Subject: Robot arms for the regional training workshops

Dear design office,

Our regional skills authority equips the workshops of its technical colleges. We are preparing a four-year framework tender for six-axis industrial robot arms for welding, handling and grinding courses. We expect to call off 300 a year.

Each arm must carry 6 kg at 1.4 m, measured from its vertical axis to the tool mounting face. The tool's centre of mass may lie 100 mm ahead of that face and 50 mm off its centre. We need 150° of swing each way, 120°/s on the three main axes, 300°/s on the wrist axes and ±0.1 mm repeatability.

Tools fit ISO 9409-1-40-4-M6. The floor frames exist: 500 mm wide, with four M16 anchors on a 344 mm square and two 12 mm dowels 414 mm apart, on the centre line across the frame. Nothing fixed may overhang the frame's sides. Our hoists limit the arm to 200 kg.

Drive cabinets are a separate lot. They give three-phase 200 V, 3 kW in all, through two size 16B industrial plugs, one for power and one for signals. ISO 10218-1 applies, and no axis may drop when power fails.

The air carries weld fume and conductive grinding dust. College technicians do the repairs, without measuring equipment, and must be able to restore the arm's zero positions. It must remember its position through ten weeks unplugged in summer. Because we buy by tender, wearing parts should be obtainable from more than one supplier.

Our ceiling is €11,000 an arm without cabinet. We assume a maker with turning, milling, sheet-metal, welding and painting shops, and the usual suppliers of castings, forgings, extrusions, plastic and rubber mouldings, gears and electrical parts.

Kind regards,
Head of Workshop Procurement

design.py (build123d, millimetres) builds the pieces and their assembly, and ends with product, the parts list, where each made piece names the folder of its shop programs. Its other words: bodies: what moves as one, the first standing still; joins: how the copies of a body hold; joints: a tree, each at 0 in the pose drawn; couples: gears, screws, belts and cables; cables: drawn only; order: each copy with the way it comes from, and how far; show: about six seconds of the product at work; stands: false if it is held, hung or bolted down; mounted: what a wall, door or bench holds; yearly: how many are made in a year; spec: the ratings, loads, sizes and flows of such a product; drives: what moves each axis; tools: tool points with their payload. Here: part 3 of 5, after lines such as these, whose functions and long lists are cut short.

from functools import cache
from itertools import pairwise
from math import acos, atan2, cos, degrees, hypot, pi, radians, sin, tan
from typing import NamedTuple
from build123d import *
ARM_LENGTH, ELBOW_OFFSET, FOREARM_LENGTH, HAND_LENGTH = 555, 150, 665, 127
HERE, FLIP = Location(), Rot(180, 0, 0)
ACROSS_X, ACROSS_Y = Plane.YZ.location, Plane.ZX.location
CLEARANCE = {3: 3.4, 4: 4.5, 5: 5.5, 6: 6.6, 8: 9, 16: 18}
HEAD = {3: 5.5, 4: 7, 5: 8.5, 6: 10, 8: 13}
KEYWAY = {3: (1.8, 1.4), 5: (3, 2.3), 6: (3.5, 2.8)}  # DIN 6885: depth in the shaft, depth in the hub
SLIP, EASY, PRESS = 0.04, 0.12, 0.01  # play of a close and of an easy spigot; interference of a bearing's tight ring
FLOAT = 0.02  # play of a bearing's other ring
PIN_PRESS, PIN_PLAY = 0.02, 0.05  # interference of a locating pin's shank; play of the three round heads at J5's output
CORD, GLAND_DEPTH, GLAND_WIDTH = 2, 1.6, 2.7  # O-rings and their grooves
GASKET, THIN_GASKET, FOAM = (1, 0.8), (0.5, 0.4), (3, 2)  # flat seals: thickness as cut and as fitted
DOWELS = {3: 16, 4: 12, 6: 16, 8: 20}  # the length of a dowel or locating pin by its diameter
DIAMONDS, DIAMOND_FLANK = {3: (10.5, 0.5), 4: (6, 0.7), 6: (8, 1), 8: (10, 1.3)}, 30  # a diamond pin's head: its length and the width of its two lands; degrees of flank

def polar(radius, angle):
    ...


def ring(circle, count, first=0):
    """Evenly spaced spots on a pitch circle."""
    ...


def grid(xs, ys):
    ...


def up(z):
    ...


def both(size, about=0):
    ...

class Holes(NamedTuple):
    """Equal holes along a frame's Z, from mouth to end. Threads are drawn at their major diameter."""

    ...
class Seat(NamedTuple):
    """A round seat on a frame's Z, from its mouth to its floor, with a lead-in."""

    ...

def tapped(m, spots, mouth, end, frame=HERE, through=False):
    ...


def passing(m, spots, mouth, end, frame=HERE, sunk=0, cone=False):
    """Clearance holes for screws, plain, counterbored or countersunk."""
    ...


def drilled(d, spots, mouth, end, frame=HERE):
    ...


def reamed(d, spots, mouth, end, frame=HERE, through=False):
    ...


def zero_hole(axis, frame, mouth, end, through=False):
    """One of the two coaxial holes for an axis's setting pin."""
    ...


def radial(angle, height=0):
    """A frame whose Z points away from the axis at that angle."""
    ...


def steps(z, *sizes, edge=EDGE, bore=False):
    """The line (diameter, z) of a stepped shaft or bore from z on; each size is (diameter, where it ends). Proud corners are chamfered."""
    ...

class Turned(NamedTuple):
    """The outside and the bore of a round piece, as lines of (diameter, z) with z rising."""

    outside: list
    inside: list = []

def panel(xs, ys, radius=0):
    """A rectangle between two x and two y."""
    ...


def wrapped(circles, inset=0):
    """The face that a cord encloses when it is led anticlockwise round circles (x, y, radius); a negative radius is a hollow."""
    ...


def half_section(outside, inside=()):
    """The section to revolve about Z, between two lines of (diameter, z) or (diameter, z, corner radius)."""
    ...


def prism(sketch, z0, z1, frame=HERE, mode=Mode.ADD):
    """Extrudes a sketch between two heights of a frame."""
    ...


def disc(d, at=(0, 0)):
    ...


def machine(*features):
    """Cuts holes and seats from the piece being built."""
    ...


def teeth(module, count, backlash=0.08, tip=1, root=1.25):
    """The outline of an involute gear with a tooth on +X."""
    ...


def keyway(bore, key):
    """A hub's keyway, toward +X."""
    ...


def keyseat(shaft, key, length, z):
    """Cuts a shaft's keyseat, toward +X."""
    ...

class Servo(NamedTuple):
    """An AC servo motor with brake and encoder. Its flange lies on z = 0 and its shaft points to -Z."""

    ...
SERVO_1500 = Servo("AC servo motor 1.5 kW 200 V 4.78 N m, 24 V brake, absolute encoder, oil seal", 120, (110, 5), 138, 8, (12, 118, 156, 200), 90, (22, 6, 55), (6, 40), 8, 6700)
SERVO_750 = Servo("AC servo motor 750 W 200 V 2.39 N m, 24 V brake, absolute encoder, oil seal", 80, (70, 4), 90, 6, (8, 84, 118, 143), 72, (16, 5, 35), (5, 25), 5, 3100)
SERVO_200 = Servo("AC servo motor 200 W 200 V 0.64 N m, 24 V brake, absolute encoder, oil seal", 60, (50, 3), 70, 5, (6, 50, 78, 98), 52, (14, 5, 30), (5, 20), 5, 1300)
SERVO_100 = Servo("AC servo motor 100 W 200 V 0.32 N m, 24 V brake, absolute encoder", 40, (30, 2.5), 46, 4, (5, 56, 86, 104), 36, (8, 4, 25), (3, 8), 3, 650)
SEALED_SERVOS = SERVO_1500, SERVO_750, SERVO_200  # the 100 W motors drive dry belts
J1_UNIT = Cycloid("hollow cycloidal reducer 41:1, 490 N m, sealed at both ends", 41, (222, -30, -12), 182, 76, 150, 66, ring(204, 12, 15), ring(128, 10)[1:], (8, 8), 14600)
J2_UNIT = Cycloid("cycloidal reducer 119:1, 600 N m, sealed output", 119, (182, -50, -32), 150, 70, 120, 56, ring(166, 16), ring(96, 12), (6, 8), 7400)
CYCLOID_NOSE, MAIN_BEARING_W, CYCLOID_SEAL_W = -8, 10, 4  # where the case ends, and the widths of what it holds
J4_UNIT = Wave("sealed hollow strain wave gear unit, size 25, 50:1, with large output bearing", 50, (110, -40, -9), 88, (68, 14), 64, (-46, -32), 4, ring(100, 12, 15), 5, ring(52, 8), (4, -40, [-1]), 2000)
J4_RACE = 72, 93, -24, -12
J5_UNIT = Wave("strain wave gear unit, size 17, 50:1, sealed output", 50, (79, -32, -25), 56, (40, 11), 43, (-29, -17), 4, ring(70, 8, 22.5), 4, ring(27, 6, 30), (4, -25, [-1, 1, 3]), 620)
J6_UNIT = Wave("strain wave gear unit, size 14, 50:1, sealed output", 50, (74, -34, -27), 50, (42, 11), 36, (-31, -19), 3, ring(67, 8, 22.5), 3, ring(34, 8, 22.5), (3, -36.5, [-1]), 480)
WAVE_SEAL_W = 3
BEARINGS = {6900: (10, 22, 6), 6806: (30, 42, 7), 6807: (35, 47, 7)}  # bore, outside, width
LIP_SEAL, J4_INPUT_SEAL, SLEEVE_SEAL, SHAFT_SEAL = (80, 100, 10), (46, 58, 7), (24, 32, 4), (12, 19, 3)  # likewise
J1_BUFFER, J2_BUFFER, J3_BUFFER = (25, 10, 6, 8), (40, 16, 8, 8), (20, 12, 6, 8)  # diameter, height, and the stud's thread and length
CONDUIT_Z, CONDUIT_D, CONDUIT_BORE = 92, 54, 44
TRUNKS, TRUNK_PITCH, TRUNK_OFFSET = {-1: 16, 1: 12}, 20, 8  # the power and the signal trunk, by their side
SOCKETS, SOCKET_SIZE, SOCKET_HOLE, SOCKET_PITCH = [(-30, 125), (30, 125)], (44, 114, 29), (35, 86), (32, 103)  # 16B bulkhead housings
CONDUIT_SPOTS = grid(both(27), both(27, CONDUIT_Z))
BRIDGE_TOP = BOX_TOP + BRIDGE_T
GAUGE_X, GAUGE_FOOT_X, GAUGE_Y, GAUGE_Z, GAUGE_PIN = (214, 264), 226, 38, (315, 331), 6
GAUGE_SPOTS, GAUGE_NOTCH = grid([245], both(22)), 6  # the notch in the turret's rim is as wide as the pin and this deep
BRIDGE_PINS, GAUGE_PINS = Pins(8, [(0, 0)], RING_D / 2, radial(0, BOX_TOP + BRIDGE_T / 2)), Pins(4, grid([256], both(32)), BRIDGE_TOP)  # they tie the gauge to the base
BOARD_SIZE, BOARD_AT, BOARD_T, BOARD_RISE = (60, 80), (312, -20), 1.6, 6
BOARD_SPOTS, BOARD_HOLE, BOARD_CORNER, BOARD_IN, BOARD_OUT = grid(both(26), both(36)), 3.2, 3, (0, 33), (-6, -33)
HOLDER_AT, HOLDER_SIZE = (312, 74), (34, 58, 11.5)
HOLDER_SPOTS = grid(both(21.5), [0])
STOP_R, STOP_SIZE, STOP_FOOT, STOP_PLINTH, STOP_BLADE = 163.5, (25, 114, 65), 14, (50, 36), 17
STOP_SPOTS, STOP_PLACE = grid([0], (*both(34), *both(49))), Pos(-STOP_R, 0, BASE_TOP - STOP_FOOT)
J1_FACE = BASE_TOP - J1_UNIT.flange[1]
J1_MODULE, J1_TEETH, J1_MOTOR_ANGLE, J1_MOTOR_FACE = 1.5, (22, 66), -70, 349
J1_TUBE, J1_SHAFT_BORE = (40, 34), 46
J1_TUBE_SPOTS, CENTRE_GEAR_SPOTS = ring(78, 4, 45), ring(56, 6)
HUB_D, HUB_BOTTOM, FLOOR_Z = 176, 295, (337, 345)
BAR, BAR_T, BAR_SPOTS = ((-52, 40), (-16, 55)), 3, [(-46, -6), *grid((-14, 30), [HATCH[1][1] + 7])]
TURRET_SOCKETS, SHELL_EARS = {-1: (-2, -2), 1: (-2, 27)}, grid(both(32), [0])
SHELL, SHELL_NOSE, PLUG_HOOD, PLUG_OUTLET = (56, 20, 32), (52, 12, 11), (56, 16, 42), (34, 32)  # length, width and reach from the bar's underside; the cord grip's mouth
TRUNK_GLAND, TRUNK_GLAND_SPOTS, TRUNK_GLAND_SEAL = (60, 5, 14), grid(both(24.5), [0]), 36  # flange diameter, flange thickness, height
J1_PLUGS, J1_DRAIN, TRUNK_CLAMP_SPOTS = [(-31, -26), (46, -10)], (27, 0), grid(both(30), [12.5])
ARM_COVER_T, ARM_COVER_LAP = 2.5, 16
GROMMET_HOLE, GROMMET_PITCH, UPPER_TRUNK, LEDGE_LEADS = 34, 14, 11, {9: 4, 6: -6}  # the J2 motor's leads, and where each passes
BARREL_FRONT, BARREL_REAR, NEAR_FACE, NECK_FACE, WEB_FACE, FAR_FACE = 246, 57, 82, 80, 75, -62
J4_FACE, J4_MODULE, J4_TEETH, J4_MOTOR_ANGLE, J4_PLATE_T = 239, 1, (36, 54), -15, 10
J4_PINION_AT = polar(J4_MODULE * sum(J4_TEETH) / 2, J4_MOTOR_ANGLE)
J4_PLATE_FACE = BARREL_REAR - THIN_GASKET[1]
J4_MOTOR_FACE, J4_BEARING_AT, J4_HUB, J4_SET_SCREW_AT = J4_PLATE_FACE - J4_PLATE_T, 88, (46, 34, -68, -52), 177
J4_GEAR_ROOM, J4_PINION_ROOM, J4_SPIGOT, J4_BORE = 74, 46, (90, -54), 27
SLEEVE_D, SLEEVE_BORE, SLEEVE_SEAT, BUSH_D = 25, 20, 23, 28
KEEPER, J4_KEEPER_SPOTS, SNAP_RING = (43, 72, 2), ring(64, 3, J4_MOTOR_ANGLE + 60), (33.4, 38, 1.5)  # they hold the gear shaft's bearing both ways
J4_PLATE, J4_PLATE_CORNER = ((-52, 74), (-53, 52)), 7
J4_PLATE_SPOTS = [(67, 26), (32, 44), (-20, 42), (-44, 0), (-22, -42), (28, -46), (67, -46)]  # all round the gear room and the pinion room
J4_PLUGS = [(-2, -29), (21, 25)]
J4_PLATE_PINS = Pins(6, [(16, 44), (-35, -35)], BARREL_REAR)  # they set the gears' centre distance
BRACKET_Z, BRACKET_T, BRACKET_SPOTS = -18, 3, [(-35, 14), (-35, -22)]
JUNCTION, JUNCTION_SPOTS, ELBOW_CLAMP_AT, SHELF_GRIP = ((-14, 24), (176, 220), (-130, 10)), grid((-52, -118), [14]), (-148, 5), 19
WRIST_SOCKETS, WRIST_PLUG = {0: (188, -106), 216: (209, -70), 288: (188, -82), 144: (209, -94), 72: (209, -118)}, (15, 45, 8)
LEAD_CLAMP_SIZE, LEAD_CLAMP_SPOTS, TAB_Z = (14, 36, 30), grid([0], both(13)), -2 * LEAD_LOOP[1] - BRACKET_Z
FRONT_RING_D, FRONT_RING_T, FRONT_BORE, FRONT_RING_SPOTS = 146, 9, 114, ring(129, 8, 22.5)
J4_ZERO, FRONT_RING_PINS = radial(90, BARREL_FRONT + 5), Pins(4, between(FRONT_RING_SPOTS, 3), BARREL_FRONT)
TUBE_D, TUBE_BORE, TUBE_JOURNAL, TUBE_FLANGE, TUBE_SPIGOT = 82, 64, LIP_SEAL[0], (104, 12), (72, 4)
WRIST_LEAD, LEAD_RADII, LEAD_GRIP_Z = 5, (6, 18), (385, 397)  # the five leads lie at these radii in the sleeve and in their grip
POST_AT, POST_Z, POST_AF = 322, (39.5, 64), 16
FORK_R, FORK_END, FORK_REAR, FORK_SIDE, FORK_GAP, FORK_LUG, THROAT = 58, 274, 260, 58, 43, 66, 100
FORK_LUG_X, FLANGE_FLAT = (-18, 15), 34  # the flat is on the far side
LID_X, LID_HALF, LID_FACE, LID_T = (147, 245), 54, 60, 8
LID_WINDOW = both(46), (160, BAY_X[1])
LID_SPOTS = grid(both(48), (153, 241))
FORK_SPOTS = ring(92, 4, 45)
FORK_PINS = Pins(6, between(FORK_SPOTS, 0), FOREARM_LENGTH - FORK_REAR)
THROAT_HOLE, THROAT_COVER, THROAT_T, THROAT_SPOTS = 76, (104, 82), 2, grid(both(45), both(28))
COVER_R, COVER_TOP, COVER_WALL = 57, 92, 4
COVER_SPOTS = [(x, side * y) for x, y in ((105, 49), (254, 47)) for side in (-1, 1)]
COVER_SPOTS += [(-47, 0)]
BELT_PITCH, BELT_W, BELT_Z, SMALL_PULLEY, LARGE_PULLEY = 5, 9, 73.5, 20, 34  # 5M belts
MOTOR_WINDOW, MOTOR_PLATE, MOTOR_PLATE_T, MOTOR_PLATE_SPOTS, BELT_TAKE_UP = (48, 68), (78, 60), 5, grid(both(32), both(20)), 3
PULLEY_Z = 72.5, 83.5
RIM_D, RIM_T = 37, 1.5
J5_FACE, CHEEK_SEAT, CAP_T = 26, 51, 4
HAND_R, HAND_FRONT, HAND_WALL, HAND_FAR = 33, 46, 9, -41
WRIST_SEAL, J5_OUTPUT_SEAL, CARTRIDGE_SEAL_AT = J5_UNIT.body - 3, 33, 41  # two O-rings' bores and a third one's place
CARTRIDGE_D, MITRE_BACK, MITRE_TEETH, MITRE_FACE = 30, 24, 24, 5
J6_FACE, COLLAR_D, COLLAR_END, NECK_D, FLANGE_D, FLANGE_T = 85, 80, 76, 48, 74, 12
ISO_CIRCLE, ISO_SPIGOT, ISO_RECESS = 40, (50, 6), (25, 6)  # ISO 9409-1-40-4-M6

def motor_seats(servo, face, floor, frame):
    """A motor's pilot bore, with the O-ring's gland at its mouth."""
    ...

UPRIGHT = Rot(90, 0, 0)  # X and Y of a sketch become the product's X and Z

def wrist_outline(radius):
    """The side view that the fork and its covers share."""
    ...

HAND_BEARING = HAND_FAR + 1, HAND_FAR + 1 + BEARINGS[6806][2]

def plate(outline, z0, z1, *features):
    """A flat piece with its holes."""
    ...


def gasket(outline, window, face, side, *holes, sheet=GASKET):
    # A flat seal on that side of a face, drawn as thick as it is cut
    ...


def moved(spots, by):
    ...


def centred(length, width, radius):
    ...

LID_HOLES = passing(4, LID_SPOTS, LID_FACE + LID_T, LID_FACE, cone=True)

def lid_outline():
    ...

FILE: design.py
def make_bottom_lid():
    return plate(lid_outline(), LID_FACE, LID_FACE + LID_T, LID_HOLES)


def make_lid_gasket():
    return gasket(lid_outline(), panel(*[(a + 2, b - 2) for a, b in LID_WINDOW], 8), LID_FACE, 1, (CLEARANCE[4], LID_SPOTS))


THROAT_HOLES = passing(4, THROAT_SPOTS, THROAT, THROAT - THROAT_T)


def throat_outline():
    return panel(*[both(size / 2) for size in THROAT_COVER], 4)


def make_throat_cover():
    return plate(throat_outline(), THROAT - THROAT_T, THROAT, THROAT_HOLES)


def make_throat_gasket():
    # Closed-cell foam, since the face between the cheeks stays as cast
    return gasket(throat_outline(), panel(both(THROAT_HOLE / 2), both(THROAT_HOLE / 2 - 2), 3), THROAT, -1, (CLEARANCE[4], THROAT_SPOTS), sheet=FOAM)


def make_wrist_gasket():
    with BuildSketch() as window:
        add(wrist_outline(COVER_R - COVER_WALL))
        with Locations(*COVER_SPOTS):
            Circle(7, mode=Mode.SUBTRACT)
    return gasket(wrist_outline(COVER_R), window.sketch, FORK_SIDE, 1, (CLEARANCE[4], COVER_SPOTS))


def make_j4_gasket():
    with BuildSketch() as rooms:
        add([disc(J4_GEAR_ROOM), disc(J4_PINION_ROOM, J4_PINION_AT)])
    return gasket(panel(*J4_PLATE, J4_PLATE_CORNER), rooms.sketch, BARREL_REAR, -1, (CLEARANCE[5], J4_PLATE_SPOTS), (CLEARANCE[6], J4_PLATE_PINS.spots), sheet=THIN_GASKET)


def make_keeper_ring():
    bore, outside, thickness = KEEPER
    z = J4_BEARING_AT - thickness, J4_BEARING_AT
    return plate(disc(outside), *z, drilled(bore, [(0, 0)], *z), passing(3, J4_KEEPER_SPOTS, *z))


MOTOR_PLATE_THREADS = tapped(4, SERVO_100.spots(), FORK_SIDE + MOTOR_PLATE_T, FORK_SIDE, through=True)


def motor_plate_outline():
    """Its slots let the motor slide to tension the belt."""
    with BuildSketch() as outline:
        RectangleRounded(*MOTOR_PLATE, 6)
        Circle(SERVO_100.pilot[0] / 2 + 0.15, mode=Mode.SUBTRACT)
        with Locations(*MOTOR_PLATE_SPOTS):
            SlotCenterToCenter(BELT_TAKE_UP, CLEARANCE[4], mode=Mode.SUBTRACT)
    return outline.sketch


def make_motor_plate():
    return plate(motor_plate_outline(), FORK_SIDE, FORK_SIDE + MOTOR_PLATE_T, MOTOR_PLATE_THREADS)


RIM_HOLE = passing(3, [(0, 0)], PULLEY_Z[1] + RIM_T, PULLEY_Z[1])


def make_pulley_rim():
    return plate(disc(RIM_D), PULLEY_Z[1], PULLEY_Z[1] + RIM_T, RIM_HOLE)


def board_outline():
    with BuildSketch() as outline:
        RectangleRounded(*BOARD_SIZE, BOARD_CORNER)
    return outline.sketch


def make_battery_board():
    return plate(board_outline(), 0, BOARD_T, drilled(BOARD_HOLE, BOARD_SPOTS, BOARD_T, 0))


# ================================================================ milled pieces

GAUGE_PIN_AT = ACROSS_X * Pos(0, sum(GAUGE_Z) / 2, 0)
GAUGE_HOLES = [passing(6, GAUGE_SPOTS, GAUGE_Z[1], BRIDGE_TOP, sunk=16), reamed(GAUGE_PIN, [(0, 0)], GAUGE_X[0], GAUGE_X[0] + 14, GAUGE_PIN_AT), GAUGE_PINS.holes(1)]


def make_zero_gauge():
    with BuildPart() as gauge:
        prism(panel(GAUGE_X, both(GAUGE_Y), 2), BRIDGE_TOP, GAUGE_Z[1])
        prism(panel((GAUGE_X[0], GAUGE_FOOT_X), both(GAUGE_Y)), BRIDGE_TOP, GAUGE_Z[0], mode=Mode.SUBTRACT)
        machine(*GAUGE_HOLES)
    return gauge.part


STOP_BUFFER_Z = STOP_SIZE[2] - J1_BUFFER[0] / 2
STOP_HOLES = [passing(8, STOP_SPOTS, STOP_FOOT, 0), tapped(J1_BUFFER[2], [(STOP_BUFFER_Z, 0)], STOP_BLADE / 2, -STOP_BLADE / 2, ACROSS_Y, True)]


def make_stop_block():
    width, length, height = STOP_SIZE
    with BuildPart() as block:
        prism(panel(both(width / 2), both(length / 2)), 0, STOP_FOOT)
        prism(panel(both(width / 2), both(STOP_PLINTH[0] / 2)), STOP_FOOT, STOP_PLINTH[1])
        prism(panel(both(width / 2), both(STOP_BLADE / 2)), STOP_PLINTH[1], height)
        machine(*STOP_HOLES)
    return block.part


J4_PILOT_SEATS = motor_seats(SERVO_200, 0, -J4_PLATE_T, Pos(*J4_PINION_AT, J4_MOTOR_FACE) * FLIP)
SLEEVE_SEAL_AT = J4_PLATE_FACE - SLEEVE_SEAL[2]
J4_PLATE_SEATS = [Seat(BUSH_D, J4_MOTOR_FACE, J4_PLATE_FACE, lead=0.3), Seat(SLEEVE_SEAL[1], J4_PLATE_FACE, SLEEVE_SEAL_AT, lead=0.3)]
J4_PLATE_HOLES = [
    passing(5, J4_PLATE_SPOTS, J4_MOTOR_FACE, J4_PLATE_FACE, sunk=5.5),
    tapped(5, [*moved(SERVO_200.spots(), J4_PINION_AT), *BRACKET_SPOTS], J4_MOTOR_FACE, J4_PLATE_FACE, through=True),
    reamed(J4_PLATE_PINS.d, J4_PLATE_PINS.spots, J4_MOTOR_FACE, J4_PLATE_FACE, through=True),
]
J4_GREASE_HOLES = tapped(8, J4_PLUGS, J4_MOTOR_FACE, J4_PLATE_FACE, through=True)

def make_j4_plate():
    return plate(panel(*J4_PLATE, J4_PLATE_CORNER), J4_MOTOR_FACE, J4_PLATE_FACE, *J4_PILOT_SEATS, *J4_PLATE_SEATS, *J4_PLATE_HOLES, J4_GREASE_HOLES)


# ================================================================ turned pieces


def turned(profile, *features):
    """A round piece with its holes."""
    with BuildPart() as piece:
        revolve(half_section(*profile), Axis.Z)
        machine(*features)
    return piece.part


def groove(d, z, width=GLAND_WIDTH, depth=GLAND_DEPTH):
    """Cuts a groove in an outside diameter: an O-ring's, unless its size is given."""
    revolve(half_section([(d + 1, z + w) for w in both(width / 2)], [(d - 2 * depth, z + w) for w in both(width / 2)]), Axis.Z, mode=Mode.SUBTRACT)


CABLE_TUBE_END, CABLE_TUBE_SEAL = FLOOR_Z[1] + 3 - J1_FACE, FLOOR_Z[1] - 5 - J1_FACE
CABLE_TUBE = Turned(
    steps(-J1_UNIT.length - 5, (88, -J1_UNIT.length), (J1_UNIT.shaft + 0.1 - SLIP, -J1_UNIT.length + 2.5), (J1_TUBE[0], CABLE_TUBE_END)),
    steps(-J1_UNIT.length - 5, (J1_TUBE[1], CABLE_TUBE_END), edge=1, bore=True),
)
CABLE_TUBE_HOLES = passing(4, J1_TUBE_SPOTS, -J1_UNIT.length - 5, -J1_UNIT.length)
J1_DRAIN_HOLE = tapped(8, [J1_DRAIN], -J1_UNIT.length - 5, -J1_UNIT.length + 2.5, through=True)


def make_cable_tube():
    with BuildPart() as tube:
        add(turned(CABLE_TUBE, CABLE_TUBE_HOLES, J1_DRAIN_HOLE))
        groove(J1_TUBE[0], CABLE_TUBE_SEAL)
    return tube.part


class Gear(NamedTuple):
    module: float
    count: int
    face: tuple  # where the teeth begin and end
    blank: Turned
    servo: Servo = None


def input_gear(servo, module, count, hub, width):
    """A gear that is keyed on a motor's shaft and clamped against its shoulder."""
    bore, shoulder, length = servo.shaft
    end = -length - 0.5
    blank = Turned(steps(end, (module * (count + 2), end + width), (hub, -shoulder)), steps(end, (bore + 0.02, -shoulder), bore=True))
    return Gear(module, count, (end, end + width), blank, servo)


INPUT_GEAR = input_gear(SERVO_750, J1_MODULE, J1_TEETH[0], 26, 16.5)  # J1 and J3
J2_INPUT_GEAR = input_gear(SERVO_1500, 1.5, 28, 34, 17)
J4_PINION = input_gear(SERVO_200, J4_MODULE, J4_TEETH[0], 25, 12.5)
CENTRE_GEAR = Gear(
    J1_MODULE, J1_TEETH[1], (14, 29),
    Turned(steps(0.5, (74, 14), (J1_MODULE * (J1_TEETH[1] + 2), 29)), steps(0.5, (J1_UNIT.shaft + SLIP, 3), (J1_TUBE[0] + 3, 29), bore=True)),
)
CENTRE_GEAR_HOLES = passing(5, CENTRE_GEAR_SPOTS, 29, 3, sunk=10)
J4_SHAFT_END, J4_JOURNALS = J4_FACE + J4_HUB[3] - 0.5, (BEARINGS[6807][0] + PRESS, J4_HUB[1] - 0.02)
J4_GEAR = Gear(
    J4_MODULE, J4_TEETH[1], (66, 77),
    Turned(
        steps(66, (J4_MODULE * (J4_TEETH[1] + 2), 77), (38.5, J4_BEARING_AT), (J4_JOURNALS[0], J4_BEARING_AT + 12), (J4_JOURNALS[1], J4_SHAFT_END)),
        steps(66, (J4_BORE, J4_SHAFT_END), bore=True),
    ),
)
J4_FLAT = J4_HUB[1] / 2 - 1, both(5, J4_SET_SCREW_AT)
SNAP_RING_AT, SNAP_GROOVE_W = J4_BEARING_AT + BEARINGS[6807][2], SNAP_RING[2] + 0.1
SNAP_GROOVE = J4_JOURNALS[0], SNAP_RING_AT + SNAP_GROOVE_W / 2, SNAP_GROOVE_W, (J4_JOURNALS[0] - SNAP_RING[0]) / 2


def toothed(gear, *features):
    with BuildPart() as wheel:
        revolve(half_section(*gear.blank), Axis.Z)
        with BuildSketch() as gaps:
            Circle(gear.module * (gear.count / 2 + 2))
            add(teeth(gear.module, gear.count, tip=1.1), mode=Mode.SUBTRACT)
        prism(gaps.sketch, *gear.face, mode=Mode.SUBTRACT)
        if gear.servo:
            prism(keyway(gear.servo.shaft[0], gear.servo.key[0]), gear.face[0], 0, mode=Mode.SUBTRACT)
        machine(*features)
    return wheel.part


def make_input_gear():
    return toothed(INPUT_GEAR)


def make_j2_input_gear():
    return toothed(J2_INPUT_GEAR)


def make_j4_pinion():
    return toothed(J4_PINION)


def make_centre_gear():
    return toothed(CENTRE_GEAR, CENTRE_GEAR_HOLES)


def make_j4_gear_shaft():
    with BuildPart() as shaft:
        add(toothed(J4_GEAR))
        groove(*SNAP_GROOVE)
        prism(panel((J4_FLAT[0], J4_HUB[1]), both(J4_HUB[1])), *J4_FLAT[1], mode=Mode.SUBTRACT)
    return shaft.part


LIP_SEAL_AT, FRONT_RING_END = BARREL_FRONT - 9, BARREL_FRONT + FRONT_RING_T
FRONT_RING = Turned(
    steps(LIP_SEAL_AT, (FRONT_BORE - EASY, BARREL_FRONT), (FRONT_RING_D, FRONT_RING_END), edge=1),
    steps(LIP_SEAL_AT, (LIP_SEAL[1], LIP_SEAL_AT + LIP_SEAL[2]), (TUBE_D + 1.5, FRONT_RING_END), bore=True),
)
FRONT_RING_HOLES = passing(5, FRONT_RING_SPOTS, FRONT_RING_END, BARREL_FRONT, sunk=5.5)
FRONT_RING_PIN_HOLES = [FRONT_RING_PINS.holes(1, wall=FRONT_RING_T), zero_hole(4, J4_ZERO, FRONT_RING_D / 2, TUBE_D / 2, True)]


def make_front_ring():
    return turned(FRONT_RING, FRONT_RING_HOLES, *FRONT_RING_PIN_HOLES)


TUBE_FACE, TUBE_FLOOR = FOREARM_LENGTH - FORK_REAR, J4_FACE + 10
TUBE_HOLLOW = [(TUBE_BORE, TUBE_FLOOR), *steps(TUBE_FLOOR, (TUBE_BORE, TUBE_FACE + TUBE_SPIGOT[1]), bore=True)[2:]]
FOREARM_TUBE = Turned(
    steps(J4_FACE - 3, (TUBE_JOURNAL, FRONT_RING_END + 2), (TUBE_D, TUBE_FACE - TUBE_FLANGE[1]), (TUBE_FLANGE[0], TUBE_FACE), (TUBE_SPIGOT[0] - EASY, TUBE_FACE + TUBE_SPIGOT[1]), edge=1),
    [*steps(J4_FACE - 3, (J4_UNIT.output[0] + SLIP, J4_FACE), (SLEEVE_SEAT, TUBE_FLOOR), bore=True)[:-2], (SLEEVE_SEAT, TUBE_FLOOR), *TUBE_HOLLOW],
)
POST_AXIS = Pos(0, 0, POST_AT) * Rot(-90, 0, 0)
POST_SEAT = Seat(20, TUBE_D / 2 + 1, POST_Z[0], POST_AXIS)
TUBE_HOLES = [
    passing(5, J4_UNIT.output_spots, J4_FACE, TUBE_FLOOR),
    tapped(6, FORK_SPOTS, TUBE_FACE, TUBE_FACE - TUBE_FLANGE[1], through=True),
    tapped(6, [(0, 0)], POST_Z[0], TUBE_BORE / 2 - 0.5, POST_AXIS, True),
    zero_hole(4, J4_ZERO, TUBE_JOURNAL / 2, TUBE_JOURNAL / 2 - 5),
    J4_UNIT.output_pins().holes(1, up(J4_FACE), TUBE_FLOOR - J4_FACE),
    FORK_PINS.holes(-1, wall=TUBE_FLANGE[1]),
]


def make_forearm_tube():
    return turned(FOREARM_TUBE, POST_SEAT, *TUBE_HOLES)


SLEEVE_END, SLEEVE_JOURNAL, SLEEVE_PRESS = J4_MOTOR_FACE - 2, SLEEVE_SEAL[0] - SLIP, 0.05
CABLE_SLEEVE = Turned(
    [  # its nose is tapered, to find the seal and the bush
        (SLEEVE_JOURNAL - 1.6, SLEEVE_END), (SLEEVE_JOURNAL, SLEEVE_END + 2.5),
        *steps(SLEEVE_END, (SLEEVE_JOURNAL, BARREL_REAR + 4), (SLEEVE_D, J4_FACE), (SLEEVE_SEAT + SLEEVE_PRESS, TUBE_FLOOR), edge=0.3)[2:],
    ],
    steps(SLEEVE_END, (SLEEVE_BORE, TUBE_FLOOR), bore=True),
)


def make_cable_sleeve():
    return turned(CABLE_SLEEVE)


POST_THREAD = tapped(6, [(0, 0)], POST_Z[1], POST_Z[0], through=True)


def make_post():
    with BuildSketch() as hexagon:
        RegularPolygon(POST_AF / 2, 6, major_radius=False)
    return plate(hexagon.sketch, *POST_Z, POST_THREAD)


# The wrist's three cartridges each carry a shaft on two sealed 6900 bearings with a spacer between them. The inner rings are pressed on;
# the outer rings slide in their seats on both sides of a land, which holds the lip seal that keeps grease from the belt.
JOURNAL, BEARING_SEAT, BEARING_W = BEARINGS[6900][0], BEARINGS[6900][1] + FLOAT, BEARINGS[6900][2]
LAND, SHOULDER_D, END_D, JOURNAL_FIT, END_FLOAT = SHAFT_SEAL[1], 12.5, SERVO_100.shaft[0], JOURNAL + PRESS, 0.1  # the journals are k6
CAP_FACE, SHAFT_TIP = FORK_SIDE + CAP_T, FORK_SIDE + SERVO_100.shaft[2]
RECESS = 2  # in the back of the two small strain-wave units
J5_BEARINGS, SIDE_BEARINGS, J6_BEARINGS = (FORK_SIDE - RECESS, 67), (MITRE_BACK + 2, CAP_FACE - BEARING_W), (MITRE_BACK, HAND_FRONT)  # where each begins
J5_BOSS, J6_CASE = J5_BEARINGS[1] + BEARING_W, tuple(J6_FACE + z for z in J6_UNIT.flange[1:])
CHEEK_SEAL_AT = (FORK_GAP + CHEEK_SEAT + 1) / 2


def cartridge_bore(bearings, end):
    return steps(bearings[0], (BEARING_SEAT, bearings[0] + BEARING_W), (LAND, bearings[1] - END_FLOAT), (BEARING_SEAT, end), edge=0.3, bore=True)


J5_CAP = Turned(steps(J5_BEARINGS[0], (J5_UNIT.cup + 5 - SLIP, FORK_SIDE), (J5_UNIT.flange[0], CAP_FACE), (28, J5_BOSS)), cartridge_bore(J5_BEARINGS, J5_BOSS))
J5_CAP_HOLES = passing(4, J5_UNIT.case_spots, CAP_FACE, FORK_SIDE)
TRUNNION = Turned(  # it slides in the hand's bearing, and its shoulder stands clear of it: the J5 unit alone locates the hand
    steps(SIDE_BEARINGS[0], (BEARINGS[6806][0] - FLOAT, 0.5 - HAND_BEARING[0]), (33, FORK_GAP + 1), (J5_UNIT.body, CHEEK_SEAT), (J5_UNIT.flange[0], FORK_SIDE), (28, CAP_FACE)),
    cartridge_bore(SIDE_BEARINGS, CAP_FACE),
)
TRUNNION_HOLES = passing(4, J5_UNIT.case_spots, FORK_SIDE, CHEEK_SEAT)
J6_CARTRIDGE = Turned(
    steps(MITRE_BACK, (CARTRIDGE_D, HAND_FRONT), (J6_UNIT.flange[0], J6_CASE[0]), (J6_UNIT.cup + 5 - SLIP, J6_CASE[0] + RECESS)),
    cartridge_bore(J6_BEARINGS, J6_CASE[0] + RECESS),
)
J6_CARTRIDGE_HOLES = [passing(3, J6_UNIT.case_spots, J6_CASE[0], HAND_FRONT), reamed(J6_UNIT.pins[0], J6_UNIT.case_pins().spots, J6_CASE[0], HAND_FRONT, through=True)]


def make_j5_cap():
    return turned(J5_CAP, J5_CAP_HOLES)


def make_trunnion():
    with BuildPart() as trunnion:
        add(turned(TRUNNION, TRUNNION_HOLES))
        groove(J5_UNIT.body, CHEEK_SEAL_AT)
    return trunnion.part


def make_j6_cartridge():
    with BuildPart() as cartridge:
        add(turned(J6_CARTRIDGE, *J6_CARTRIDGE_HOLES))
        groove(CARTRIDGE_D, CARTRIDGE_SEAL_AT)
    return cartridge.part


class Shaft(NamedTuple):
    blank: Turned
    keys: tuple  # the middles of its two keyseats
    holes: tuple


PULLEY_KEY, MITRE_KEY, MITRE_END = FORK_SIDE - SERVO_100.key_at(), 17, 10
J5_CAM, J6_CAM = tuple(J5_FACE - z for z in reversed(J5_UNIT.cam)), tuple(J6_FACE + z for z in J6_UNIT.cam)
END_FIT, END_TAP = END_D - 0.01, 8
J5_SHAFT_END, J6_SHAFT_END = J5_CAM[0] + 0.3, J6_CAM[1] - 0.3  # short of the wave generators' faces, so that the end screws clamp them
END_THREAD = tapped(3, [(0, 0)], SHAFT_TIP, SHAFT_TIP - END_TAP)
J5_SHAFT = Shaft(
    Turned(steps(J5_SHAFT_END, (END_FIT, J5_CAM[1]), (SHOULDER_D, J5_BEARINGS[0]), (JOURNAL_FIT, J5_BOSS - 0.2), (END_FIT, SHAFT_TIP), edge=0.3)),
    (sum(J5_CAM) / 2, PULLEY_KEY + 1), (END_THREAD, tapped(3, [(0, 0)], J5_SHAFT_END, J5_SHAFT_END + END_TAP)),
)
SIDE_SHAFT = Shaft(
    Turned(steps(MITRE_END, (END_FIT, MITRE_BACK), (SHOULDER_D, SIDE_BEARINGS[0]), (JOURNAL_FIT, CAP_FACE - 0.2), (END_FIT, SHAFT_TIP), edge=0.3)),
    (MITRE_KEY, PULLEY_KEY), (END_THREAD,),
)
J6_SHAFT = Shaft(
    Turned(steps(MITRE_END, (END_FIT, MITRE_BACK + 0.2), (JOURNAL_FIT, J6_BEARINGS[1] + BEARING_W), (SHOULDER_D, J6_CAM[0]), (END_FIT, J6_SHAFT_END), edge=0.3)),
    (MITRE_KEY, sum(J6_CAM) / 2), (tapped(3, [(0, 0)], J6_SHAFT_END, J6_SHAFT_END - END_TAP),),
)


def keyed(shaft):
    with BuildPart() as piece:
        add(turned(shaft.blank, *shaft.holes))
        for z in shaft.keys:
            keyseat(END_D, *SERVO_100.key, z)
    return piece.part


def make_j5_shaft():
    return keyed(J5_SHAFT)


def make_side_shaft():
    return keyed(SIDE_SHAFT)


def make_j6_shaft():
    return keyed(J6_SHAFT)


GROOVE_R, GROOVE_DEPTH, GROOVE_FLARE, GROOVE_TIP = 1.6, 2.16, 6, 0.48  # the HTD 5M groove: bottom radius, depth, degrees of flank, tip radius
PULLEY_SHIM = 1


def pulley_d(count):
    return round(count * BELT_PITCH / pi - 1.14, 1)


def toothed_part(count):
    return (pulley_d(count) + 6, PULLEY_Z[0]), (pulley_d(count), PULLEY_Z[1])


PULLEYS = {  # the large one is cupped over its outer bearing, which then lies under the belt's edge
    SMALL_PULLEY: Turned(
        steps(CAP_FACE, (SHOULDER_D, CAP_FACE + 1), (18, PULLEY_Z[0] - RIM_T), *toothed_part(SMALL_PULLEY), edge=0.3),
        steps(CAP_FACE, (END_D + 0.01, PULLEY_Z[1]), edge=0.3, bore=True),
    ),
    LARGE_PULLEY: Turned(
        steps(J5_BOSS - 4, *toothed_part(LARGE_PULLEY), edge=0.3),
        steps(J5_BOSS - 4, (31, J5_BOSS + PULLEY_SHIM), (END_D + 0.01, PULLEY_Z[1]), edge=0.3, bore=True),
    ),
}


def belt_groove(count):
    """One groove's wall on +X, from tip to tip: a rounded tip, a flank, the bottom, and the same again."""
    rim, flare = pulley_d(count) / 2, Vector(polar(1, GROOVE_FLARE))
    middle, out = Vector(rim - GROOVE_DEPTH + GROOVE_R, 0), Vector(-flare.Y, flare.X)
    beside = middle + out * (GROOVE_R + GROOVE_TIP)
    flank = (beside.dot(flare) ** 2 + (rim - GROOVE_TIP) ** 2 - beside.length**2) ** 0.5 - beside.dot(flare)
    foot, centre = middle + out * GROOVE_R, beside + flare * flank
    with BuildLine() as wall:
        RadiusArc(centre.normalized() * rim, foot + flare * flank, GROOVE_TIP)
        Line(foot + flare * flank, foot)
        mirror(about=Plane.XZ)
        ThreePointArc(foot, (rim - GROOVE_DEPTH, 0), (foot.X, -foot.Y))
    return wall.wire()


def pulley(count):
    wall = belt_groove(count)
    with BuildSketch() as gap:
        with BuildLine():
            add(wall)
            Polyline(wall @ 0, 1.05 * (wall @ 0), 1.05 * (wall @ 1), wall @ 1)
        make_face()
    with BuildPart() as wheel:
        revolve(half_section(*PULLEYS[count]), Axis.Z)
        with BuildSketch() as grooves:
            with PolarLocations(0, count):
                add(gap.sketch)
        prism(grooves.sketch, *PULLEY_Z, mode=Mode.SUBTRACT)
        prism(keyway(END_D, SERVO_100.key[0]), FORK_SIDE, PULLEY_Z[1], mode=Mode.SUBTRACT)
    return wheel.part


def make_small_pulley():
    return pulley(SMALL_PULLEY)


def make_large_pulley():
    return pulley(LARGE_PULLEY)


FLANGE_BACK, HUB_SPIGOT, HUB_BORE = HAND_LENGTH - ISO_SPIGOT[1] - FLANGE_T, 26, 16
FLANGE_PINS, FLANGE_SCREW_SEAT = J6_UNIT.output_pins()._replace(z=FLANGE_BACK), HAND_LENGTH - 9
COLLAR = Turned(
    steps(HAND_FRONT + 0.5, (COLLAR_D, COLLAR_END), (60, J6_FACE - 2), edge=1),
    steps(HAND_FRONT + 0.5, (J6_UNIT.flange[0] + 0.1, J6_CASE[1]), (J6_UNIT.body + 0.3, J6_FACE - 2), bore=True),
)
COLLAR_HOLES = passing(3, J6_UNIT.case_spots, COLLAR_END, J6_CASE[1], sunk=11)
FLANGE_HUB = Turned(
    steps(J6_FACE - 1.5, (NECK_D, FLANGE_BACK), (HUB_SPIGOT - SLIP, FLANGE_BACK + 2), edge=0.3),
    steps(J6_FACE - 1.5, (J6_UNIT.output[0] + SLIP, J6_FACE), (HUB_BORE, FLANGE_BACK + 2), edge=0.3, bore=True),
)
FLANGE_HUB_HOLES = [passing(3, J6_UNIT.output_spots, FLANGE_BACK, J6_FACE), FLANGE_PINS.holes(-1, wall=FLANGE_BACK - J6_FACE)]
TOOL_FLANGE = Turned(
    steps(FLANGE_BACK, (FLANGE_D, FLANGE_BACK + FLANGE_T), (ISO_SPIGOT[0] - FLOAT, HAND_LENGTH)),
    steps(FLANGE_BACK, (HUB_SPIGOT, FLANGE_BACK + 2.5), (HUB_BORE, HAND_LENGTH - ISO_RECESS[1]), (ISO_RECESS[0], HAND_LENGTH), bore=True),
)
TOOL_FLANGE_HOLES = [
    passing(3, J6_UNIT.output_spots, HAND_LENGTH, FLANGE_BACK, sunk=HAND_LENGTH - FLANGE_SCREW_SEAT),
    tapped(6, ring(ISO_CIRCLE, 4, 45), HAND_LENGTH, FLANGE_BACK, through=True),
    reamed(6, [polar(ISO_CIRCLE / 2, 90)], HAND_LENGTH, FLANGE_BACK, through=True),
    FLANGE_PINS.holes(1),
]


def make_collar():
    return turned(COLLAR, COLLAR_HOLES)


def make_flange_hub():
    return turned(FLANGE_HUB, *FLANGE_HUB_HOLES)


def make_tool_flange():
    with BuildPart() as flange:
        add(turned(TOOL_FLANGE, *TOOL_FLANGE_HOLES))
        split(bisect_by=Plane.YZ.offset(-FLANGE_FLAT), keep=Keep.TOP)
    return flange.part


# ================================================================ bought units


def band(inner, outer, z0, z1, edges=(0, 0)):
    """A plain ring; its bore and its outside may be chamfered."""
    return turned(Turned(steps(z0, (outer, z1), edge=edges[1]), steps(z0, (inner, z1), edge=edges[0], bore=True)))


def face_gland(bore, z):
    """Cuts the groove for an O-ring of that bore in a face, from z upward."""
    add(band(bore - 0.4, bore - 0.4 + 2 * GLAND_WIDTH, z, z + GLAND_DEPTH), mode=Mode.SUBTRACT)


def plain(z, *sizes):
    return steps(z, *sizes, edge=0)


def servo_section(servo):
    """The body's outline, hollowed at the corners for the screws."""
    with BuildSketch() as section:
        Rectangle(servo.square, servo.square)
        chamfer(section.vertices(), 0.26 * servo.square)
        with Locations(*servo.spots()):
            Circle(HEAD[servo.screw] / 2 + 1.5, mode=Mode.SUBTRACT)
    return section.sketch


def servo_inside(servo):
    """Diameters of the stator, the magnets and the bearings, and the bearings' width."""
    return round(0.78 * servo.square), round(0.48 * servo.square), servo.shaft[0] + 4 + round(servo.square / 5), round(servo.square / 10)


def servo_plug(servo, which):
    middle, size = servo.plug(which)
    prism(panel(both(size / 2, middle.X), (0.3 * servo.square, middle.Y + size / 2)), *both(size / 2, middle.Z))


def make_servo_housing(servo):
    stator, _, bearing, width = servo_inside(servo)
    seal_seat = [(servo.oil_seal()[1], 0)] if servo in SEALED_SERVOS else []
    with BuildPart() as housing:
        with BuildSketch() as flange:
            Rectangle(servo.square, servo.square)
            Circle(servo.circle / 2 + 1.2 * servo.screw, mode=Mode.INTERSECT)
        prism(flange.sketch, 0, servo.ends[0])
        prism(servo_section(servo), servo.ends[0], servo.ends[1])
        revolve(half_section(steps(-servo.pilot[1], (servo.pilot[0] - 0.02, 1), edge=0.3)), Axis.Z)
        revolve(half_section(plain(-servo.pilot[1], *seal_seat, (servo.shaft[0] + 5, 1), (bearing, 1 + width), (stator, servo.ends[1]))), Axis.Z, mode=Mode.SUBTRACT)
        machine(passing(servo.screw, servo.spots(), servo.ends[0], 0))
    return housing.part


def make_servo_stator(servo):
    stator, magnets, _, width = servo_inside(servo)
    return band(magnets + 1, stator, width + 3, servo.ends[1] - 2)


def make_servo_bearing(servo):
    _, _, bearing, width = servo_inside(servo)
    return band(servo.shaft[0] + 4.05, bearing, 0, width)


def make_servo_rotor(servo):
    _, magnets, _, width = servo_inside(servo)
    d, shoulder, length = servo.shaft
    line = [(d, -shoulder), (d + 4, width + 1.05), (d + 7, width + 7), (magnets, servo.ends[1] - 6), (d + 7, servo.ends[1] - 0.05), (d + 4, servo.ends[2] - 3), (6, servo.ends[3] - 6)]
    with BuildPart() as rotor:
        revolve(half_section(plain(-length, *line)), Axis.Z)
        keyseat(d, *servo.key, servo.key_at())
        machine(servo.end_hole())
    return rotor.part


def make_servo_brake(servo):
    _, _, bearing, width = servo_inside(servo)
    with BuildPart() as brake:
        prism(servo_section(servo), *servo.ends[1:3])
        servo_plug(servo, 0)
        revolve(half_section(plain(servo.ends[1], (bearing, servo.ends[1] + width), (servo.shaft[0] + 5, servo.ends[2]))), Axis.Z, mode=Mode.SUBTRACT)
    return brake.part


def make_servo_encoder(servo):
    with BuildPart() as encoder:
        if servo is SERVO_750:
            prism(servo_section(servo), *servo.ends[2:])
            chamfer(encoder.edges().group_by(Axis.Z)[-1], 2)
        else:
            revolve(half_section([(servo.cap, servo.ends[2]), (servo.cap, servo.ends[3], servo.cap / 25)]), Axis.Z)
        servo_plug(servo, 1)
        prism(disc(7), servo.ends[2], servo.ends[3] - 5, mode=Mode.SUBTRACT)
    return encoder.part


def cycloid_case_holes(unit):
    _, seat, free = unit.flange
    return tapped(8, unit.case_spots, seat, free, through=True) if unit is J2_UNIT else passing(8 if unit is J1_UNIT else 5, unit.case_spots, free, seat)


OUTLET_SEAT = 6


def cycloid_carrier_holes(unit):
    if unit is J1_UNIT:
        return [passing(8, unit.carrier_spots, -unit.length, 0, sunk=10), tapped(4, J1_TUBE_SPOTS, -unit.length, -unit.length + 9)]
    return [tapped(8, unit.carrier_spots, 0, -18), tapped(8, [(0, 0)], 0, -OUTLET_SEAT)]  # the middle one is the grease outlet, whose plug seats on a step


def cycloid_races(unit):
    """Where the back and the front main bearing begin. Outside each the case has room for a lip seal."""
    return -unit.length + 1 + CYCLOID_SEAL_W, CYCLOID_NOSE - CYCLOID_SEAL_W - MAIN_BEARING_W


def cycloid_room(unit):
    """Where the two discs lie, between the carrier's flanges."""
    back, front = cycloid_races(unit)
    return back + MAIN_BEARING_W + 1, front - 1


def make_cycloid_case(unit):
    d, seat, free = unit.flange
    back, front = cycloid_races(unit)
    outside = steps(-unit.length + 1, (unit.body, seat), (d, free), (unit.body, CYCLOID_NOSE))
    inside = plain(-unit.length + 1, (unit.carrier + 10, back + MAIN_BEARING_W), (unit.carrier + 2, front), (unit.carrier + 10, CYCLOID_NOSE))
    with BuildPart() as case:
        add(turned(Turned(outside, inside), cycloid_case_holes(unit), unit.case_pins().holes(1, wall=free - seat)))
        if unit is not J1_UNIT:
            groove(unit.body, seat - 6)
    return case.part


def make_cycloid_bearing(unit):
    return band(unit.carrier - 5.95, unit.carrier + 10, 0, MAIN_BEARING_W)


def make_cycloid_carrier(unit):
    (back, front), (back_race, front_race) = cycloid_room(unit), cycloid_races(unit)
    closed = [] if unit is J1_UNIT else [(0, 0)]
    with BuildPart() as carrier:
        revolve(half_section(steps(-unit.length, (unit.carrier, back_race - 0.05), (unit.carrier - 6, back), edge=0.3), plain(-unit.length, (unit.shaft + 0.1, back))), Axis.Z)
        with Locations(*[(x, y, (back + front) / 2) for x, y in unit.carrier_spots]):
            Cylinder(6, front - back)
        revolve(half_section(steps(front, (unit.carrier - 6, front_race + MAIN_BEARING_W + 0.05), (unit.carrier, 0), edge=0.3), plain(front, (unit.shaft + 0.1, -8 if closed else 0), *closed)), Axis.Z)
        face_gland(unit.seal(), -GLAND_DEPTH)
        if unit is J1_UNIT:
            prism(disc(unit.shaft + 2 * GLAND_WIDTH), -unit.length, -unit.length + GLAND_DEPTH, mode=Mode.SUBTRACT)
        machine(*cycloid_carrier_holes(unit), unit.output_pins().holes(-1))
    return carrier.part


def disc_t(unit):
    back, front = cycloid_room(unit)
    return (front - back - 1) / 2


def make_cycloid_disc(unit):
    # Its lobes and the pins that they roll on are left out
    return turned(Turned(plain(0, (unit.carrier + 1.5, disc_t(unit))), plain(0, (unit.shaft + 4.2, disc_t(unit)))), drilled(14, unit.carrier_spots, disc_t(unit), 0))


CENTRE_GEAR_THREADS = tapped(5, CENTRE_GEAR_SPOTS, 3, -9)


def make_cycloid_shaft(unit, gear=None):
    """The eccentric shaft: hollow in J1, where it ends clear of the drain, and splined for the input gear in J2 and J3."""
    back, front = cycloid_room(unit)
    outside = plain(-unit.length + (3 if gear else 6), (unit.shaft, back + 0.1), (unit.shaft + 4, front - 0.1), (unit.shaft, -10 if gear else 3))
    with BuildPart() as shaft:
        revolve(half_section(outside), Axis.Z)
        if gear:
            prism(teeth(gear.module, gear.count, backlash=0.02, tip=1.2, root=1.1), -unit.length, -unit.length + 20, mode=Mode.SUBTRACT)
            prism(disc(gear.servo.shaft[0] + 8), -unit.length, -unit.length + 32, mode=Mode.SUBTRACT)
        else:
            machine(drilled(J1_SHAFT_BORE, [(0, 0)], 3, -unit.length), CENTRE_GEAR_THREADS)
    return shaft.part


def wave_output_holes(unit):
    return tapped(unit.output_screw, unit.output_spots, 0, -unit.output[1], through=True)


def wave_race(unit):
    """The crossed-roller bearing: bore, outside, back and front."""
    return J4_RACE if unit is J4_UNIT else (unit.output[0] - 4, unit.body - 4, -unit.output[1] + 1, -5.5)


def wave_room(unit):
    """The case's bore round the cup."""
    return max(unit.cup, wave_race(unit)[0] + 4) + 1


def wave_seal(unit):
    """The lip seal in front of the bearing in the J5 and J6 units: bore, outside and width."""
    return unit.output[0], wave_room(unit) + 2, WAVE_SEAL_W


def make_circular_spline(unit):
    d, back, front = unit.flange
    _, race, race_back, race_front = wave_race(unit)
    hollow = unit is J4_UNIT
    start, room = J4_SPIGOT[1] if hollow else back, wave_room(unit)
    nose = (room, -4) if hollow else (wave_seal(unit)[1], race_front + WAVE_SEAL_W)
    mouth = (J4_INPUT_SEAL[1], start + J4_INPUT_SEAL[2]) if hollow else (unit.cup + 5, start + RECESS + 0.5)
    outside = steps(start, *[(J4_SPIGOT[0], back)] * hollow, (d, front), (unit.body, nose[1]), edge=0.3)
    inside = plain(start, mouth, (unit.cup + 0.1, unit.cam[1]), (room, race_back), (race, race_front), nose)
    with BuildPart() as spline:
        add(turned(Turned(outside, inside), passing(unit.case_screw, unit.case_spots, front, back), reamed(unit.pins[0], unit.case_pins().spots, front, back, through=True)))
        if not hollow:
            face_gland(WRIST_SEAL, back)
        if unit is J5_UNIT:
            groove(unit.body, J5_FACE - CHEEK_SEAL_AT)
    return spline.part


def make_crossed_roller(unit):
    bore, outside, back, front = wave_race(unit)
    return band(bore + 0.05, outside, back, front)


def make_flexspline(unit):
    (d, thickness), (bore, _, back, front) = unit.output, wave_race(unit)
    outside = plain(unit.cam[0], (unit.cup, back - 1), (max(bore + 4, unit.cup), back - 0.05), (bore, front + 0.05), (bore + 4, -4.5), (d, 0))
    inside = plain(unit.cam[0], (unit.cup - 1.5, -thickness - 2), (unit.cup - 1.5 - 1, -thickness), (J4_BORE if unit is J4_UNIT else 0, 0))
    with BuildPart() as spline:
        add(turned(Turned(outside, inside), wave_output_holes(unit), unit.output_pins().holes(-1)))
        if unit is J5_UNIT:
            face_gland(J5_OUTPUT_SEAL, -GLAND_DEPTH)
    return spline.part


J4_HUB_THREAD = tapped(5, [(0, 0)], J4_HUB[0] / 2, J4_HUB[1] / 2 - 0.5, radial(0, J4_SET_SCREW_AT - J4_FACE), True)


def make_wave_generator(unit):
    (back, front), (hub, bore, start, depth) = unit.cam, J4_HUB
    with BuildPart() as generator:
        if unit is J4_UNIT:
            revolve(half_section(plain(start, (hub, back), (unit.cup - 1.6, front)), plain(start, (bore, depth), (J4_BORE, front))), Axis.Z)
            machine(J4_HUB_THREAD)
        else:
            add(band(END_D, unit.cup - 1.6, back, front, (0.3, 0)))
            prism(keyway(END_D, SERVO_100.key[0]), back, front, mode=Mode.SUBTRACT)
    return generator.part


MITRE_THREAD = tapped(3, [(0, 0)], 9, END_D / 2 - 0.5, radial(90, 19), True)


def make_mitre_gear():
    """Module 1; the apex of its pitch cone is the origin."""
    pitch = MITRE_TEETH / 2
    cone = hypot(pitch, pitch)
    toe = 1 - MITRE_FACE / cone
    flank = [(-1.5, 0.92), (-0.6, 0.9), (0, 0.73), (0.5, 0.54), (1, 0.31)]  # height over the pitch cone, half thickness
    heel = [Vector(pitch + h * cos(pi / 4), side * w, pitch - h * sin(pi / 4)) for side, points in ((1, flank), (-1, flank[::-1])) for h, w in points]
    root = 2 * (pitch - 1.25 * cos(pi / 4)), pitch + 1.25 * sin(pi / 4)
    with BuildPart() as tooth:
        loft([Face(Wire.make_polygon([p * f for p in heel])) for f in (toe + 0.01, 0.99)], ruled=True)
    with BuildPart() as gear:
        outside = [(root[0] * toe, root[1] * toe), root, (18, 15), (18, MITRE_BACK - 1), (SHOULDER_D, MITRE_BACK - 1), (SHOULDER_D, MITRE_BACK)]
        revolve(half_section(outside, steps(root[1] * toe, (END_D, MITRE_BACK), edge=0.3, bore=True)), Axis.Z)
        with PolarLocations(0, MITRE_TEETH):
            add(tooth.part)
        prism(keyway(END_D, SERVO_100.key[0]), 0, MITRE_BACK, mode=Mode.SUBTRACT)
        machine(MITRE_THREAD)
    return gear.part


def make_belt(count, centres):
    # Drawn without its teeth
    circles = [(0, 0, pulley_d(count) / 2), (centres, 0, pulley_d(SMALL_PULLEY) / 2)]
    with BuildPart() as belt:
        prism(wrapped(circles, -1.6), BELT_Z, BELT_Z + BELT_W)
        prism(wrapped(circles), BELT_Z, BELT_Z + BELT_W, mode=Mode.SUBTRACT)
    return belt.part


def make_bearing_ring(number, outer):
    bore, outside, width = BEARINGS[number]
    race = bore + 0.32 * (outside - bore)
    return band(race + 0.2, outside, 0, width, (0, 0.3)) if outer else band(bore, race, 0, width, (0.3, 0))


def make_key(servo):
    """It lies toward +X, in the keyseat of that motor's shaft size."""
    (width, length), floor = servo.key, servo.shaft[0] / 2 - KEYWAY[servo.key[0]][0]
    with BuildPart() as key:
        with BuildSketch() as outline:
            SlotOverall(length, width, rotation=90)
        prism(outline.sketch, floor, floor + width, radial(0))
    return key.part


def make_o_ring(bore):
    with BuildPart() as o_ring:
        Torus((bore + CORD) / 2, CORD / 2)
    return o_ring.part


def make_lip_seal(bore, outside, width):
    """Its open side, toward the grease, lies on z = 0."""
    *hollow, heel = [(bore + h * (outside - bore), w * width) for h, w in ((0.8, 0), (0.8, 0.8), (0.35, 0.8), (0.2, 0.2), (0.2, 1))]
    return turned(Turned(steps(0, (outside + 0.2, width), edge=width / 20), [*hollow, (bore - 0.4, 0.3 * width), heel]))


def make_buffer(d, height, thread, length):
    return turned(Turned([(thread, -length), (thread, 0), (d, 0), (d, height, 1.5)]))

def make_grommet(*bores):
    """It is slit to each of its bores (diameter, spots), and seals round the cables."""
    line = [(GROMMET_HOLE - 1, -8), (GROMMET_HOLE + 2, -5), (GROMMET_HOLE + 2, 0), (GROMMET_HOLE + 8, 0), (GROMMET_HOLE + 8, 2.5, 1)]
    return turned(Turned(line), *[drilled(d, spots, 2.5, -8) for d, spots in bores])


def make_trunk_gland():
    # Its two halves and the rubber insert that they squeeze on the cables are drawn as one
    d, flange, height = TRUNK_GLAND
    body = Turned(steps(-ARM_COVER_T, (GROMMET_HOLE - 0.4, 0), (d, flange), (GROMMET_HOLE + 4, height)))
    with BuildPart() as gland:
        add(turned(body, drilled(UPPER_TRUNK, grid([0], both(GROMMET_PITCH / 2)), height, -ARM_COVER_T), passing(4, TRUNK_GLAND_SPOTS, flange, 0)))
        face_gland(TRUNK_GLAND_SEAL, 0)
    return gland.part


def make_lead_grip():
    return turned(Turned(steps(LEAD_GRIP_Z[0], (TUBE_BORE + 0.4, LEAD_GRIP_Z[1]), edge=1)), drilled(WRIST_LEAD, ring(2 * LEAD_RADII[1], 5, 90), *LEAD_GRIP_Z))


TRUNK_GROMMET_Z = FLOOR_Z[1] - 12, FLOOR_Z[1]


def make_trunk_grommet():
    """It is slit to both of its bores, and closes the J1 tube round the main trunks."""
    bores = [drilled(d, [(0, side * TRUNK_OFFSET)], *TRUNK_GROMMET_Z) for side, d in TRUNKS.items()]
    return turned(Turned(steps(TRUNK_GROMMET_Z[0], (J1_TUBE[1] + 0.4, TRUNK_GROMMET_Z[1]))), *bores)


def make_breather():
    # The slots and the filter under its cap are left out
    with BuildPart() as breather:
        revolve(half_section([(20, -10), (20, 0), (26, 0), (26, 17), (32, 17), (38, 20), (38, 24, 1.5)]), Axis.Z)
        prism(disc(12), -10, 16, mode=Mode.SUBTRACT)
    return breather.part


def make_conduit():
    """Along -Z from its flange, which lies inside the box and grips the two trunks."""
    ribs = [(d, z + dz) for z in range(-72, -6, 6) for d, dz in ((CONDUIT_D - 5, 0), (CONDUIT_D, 1), (CONDUIT_D, 3), (CONDUIT_D - 5, 4))]
    with BuildPart() as conduit:
        revolve(half_section([*ribs, (CONDUIT_D, -6), (CONDUIT_D, 0)]), Axis.Z)
        prism(panel(both(34), both(34), 6), 0, 3)
        machine(drilled(CONDUIT_BORE, [(0, 0)], 0, -72), *[drilled(d, [(side * TRUNK_PITCH / 2, 0)], 3, 0) for side, d in TRUNKS.items()])
        machine(passing(4, moved(CONDUIT_SPOTS, (0, -CONDUIT_Z)), 3, 0))
    return conduit.part


def make_base_socket():
    (width, length, height), (hole_w, hole_l) = SOCKET_SIZE, SOCKET_HOLE
    with BuildPart() as housing:
        prism(panel(both(width / 2), both(length / 2), 5), 0, 4)
        prism(panel(both(width / 2 - 2), both(hole_l / 2 + 4), 4), 4, height)
        prism(panel(both(hole_w / 2 - 1), both(hole_l / 2 - 1), 2), -16, 0)
        prism(panel(both(hole_w / 2), both(hole_l / 2), 2), height - 10, height, mode=Mode.SUBTRACT)
        machine(Holes("drilled", 3, grid((-10, 0, 10), range(-35, 36, 10)), height - 10, height - 16), passing(4, grid(*[both(p / 2) for p in SOCKET_PITCH]), 4, 0))
    return housing.part


SHELL_THREADS = tapped(3, SHELL_EARS, 0, -6, through=True)
WRIST_SOCKET_THREADS = tapped(12, list(WRIST_SOCKETS.values()), JUNCTION[0][0], JUNCTION[0][0] + WRIST_PLUG[2] + 1, ACROSS_X)


def make_turret_socket():
    """Its shell, in which the trunk's cores fan out and the J1 and J2 leads branch off, hangs under z = 0."""
    with BuildPart() as shell:
        prism(centred(*SHELL[:2], 3), -SHELL[2], 0)
        prism(centred(2 * SHELL_EARS[1][0] + 8, 10, 3), SHELL_THREADS.end, 0)
        prism(centred(*SHELL_NOSE[:2], 1), 0, SHELL_NOSE[2])
        machine(SHELL_THREADS)
    return shell.part


def make_turret_plug():
    # Its contacts and the latch at each end aren't drawn
    with BuildPart() as hood:
        prism(centred(*PLUG_HOOD[:2], 2), BAR_T + 1, PLUG_HOOD[2])
        prism(disc(UPPER_TRUNK + 4, (0, PLUG_OUTLET[1])), 0, PLUG_OUTLET[0], ACROSS_X)
        prism(centred(*SHELL_NOSE[:2], 1), 0, SHELL_NOSE[2], mode=Mode.SUBTRACT)
    return hood.part


def make_junction():
    """Both trunks and the J3 and J4 leads are moulded in; the wrist's five leads plug into its front."""
    xs, (bottom, top), zs = JUNCTION
    return plate(panel(xs, (bottom, top), 2), *zs, passing(4, JUNCTION_SPOTS, top, bottom, ACROSS_Y, sunk=top - bottom - SHELF_GRIP), WRIST_SOCKET_THREADS)


def make_wrist_plug():
    d, length, thread = WRIST_PLUG
    return turned(Turned(steps(-thread, (12, 0), (d, 11), (d - 2, length - 12), (WRIST_LEAD + 3, length))))


def make_user_socket():
    return turned(Turned(steps(-LID_T - 3, (12, 0), (20, 6), (9, 16))), Holes("drilled", 6, [(0, 0)], 16, 10))


CLIP_SIZE, CLIP_PITCH, CLAMP_H = (16, 40, 16), 22, 20
CLIP_BORES = drilled(UPPER_TRUNK + 1, grid(both(CLIP_PITCH / 2), [CLIP_SIZE[2] / 2]), *both(CLIP_SIZE[0]), ACROSS_X)
CLAMPS = {  # what each holds, its size, its screw holes, and its bores
    "Cable clip": (f"2 x {UPPER_TRUNK}", CLIP_SIZE, passing(5, [(0, 0)], CLIP_SIZE[2], 0), CLIP_BORES),
    "Trunk clamp": (
        "{} + {}, on two feet".format(*TRUNKS.values()), (76, 38, CLAMP_H), passing(5, TRUNK_CLAMP_SPOTS, CLAMP_H, 0),
        Seat(J1_TUBE[0] + 3, 0, 4), *(drilled(d + 0.4, [(0, side * TRUNK_OFFSET)], 0, CLAMP_H) for side, d in TRUNKS.items()),
    ),
    "Elbow clamp": (f"2 x {UPPER_TRUNK} for an M4 screw", CLIP_SIZE, passing(4, [(0, 0)], CLIP_SIZE[2], 0), CLIP_BORES),
    "Lead clamp": (
        f"5 x {WRIST_LEAD}", LEAD_CLAMP_SIZE, passing(4, LEAD_CLAMP_SPOTS, LEAD_CLAMP_SIZE[2], 0, sunk=LEAD_CLAMP_SIZE[2] - SHELF_GRIP),
        drilled(WRIST_LEAD + 0.4, moved(ring(2 * LEAD_RADII[0], 5), (0, -BRACKET_Z)), *both(14), ACROSS_X),
    ),
    "Lead guide": ("18 with sliding liner and M4 brass inserts", LEAD_CLAMP_SIZE, tapped(4, LEAD_CLAMP_SPOTS, 0, 10), drilled(18, [(0, -BRACKET_Z)], *both(14), ACROSS_X)),
}


def make_clamp(name):
    # Its two halves are drawn as one, without their rubber liner
    _, (length, width, height), *holes = CLAMPS[name]
    return plate(panel(both(length / 2), both(width / 2), 2), 0, height, *holes)


CELL_D, CELL_L, CELL_PITCH, CELL_Z = 14.5, 50.5, 16, 9


def make_cell():
    return turned(Turned(steps(-CELL_L / 2, (CELL_D, CELL_L / 2 - 1.2), (5, CELL_L / 2))))


def make_cell_holder():
    width, length, height = HOLDER_SIZE
    with BuildPart() as holder:
        prism(panel(both(width / 2), both(length / 2), 2), 0, height)
        prism(panel(both(width / 2 + 9), both(5), 3), 0, 2)
        for x in both(CELL_PITCH / 2):
            prism(disc(CELL_D, (x, CELL_Z)), *both(CELL_L / 2), UPRIGHT, Mode.SUBTRACT)
        machine(passing(3, HOLDER_SPOTS, 2, 0))
    return holder.part


def make_dowel(d, length):
    return turned(Turned(steps(0, (d, length), edge=d / 10)))


def make_stepped_pin(d, play):
    """Its shank is pressed in, and its thinner head slips into the other part."""
    with BuildPart() as pin:
        revolve(half_section(steps(0, (d + PIN_PRESS, DOWELS[d] - DIAMONDS[d][0]), (d - play, DOWELS[d]), edge=d / 10)), Axis.Z)
    return pin.part
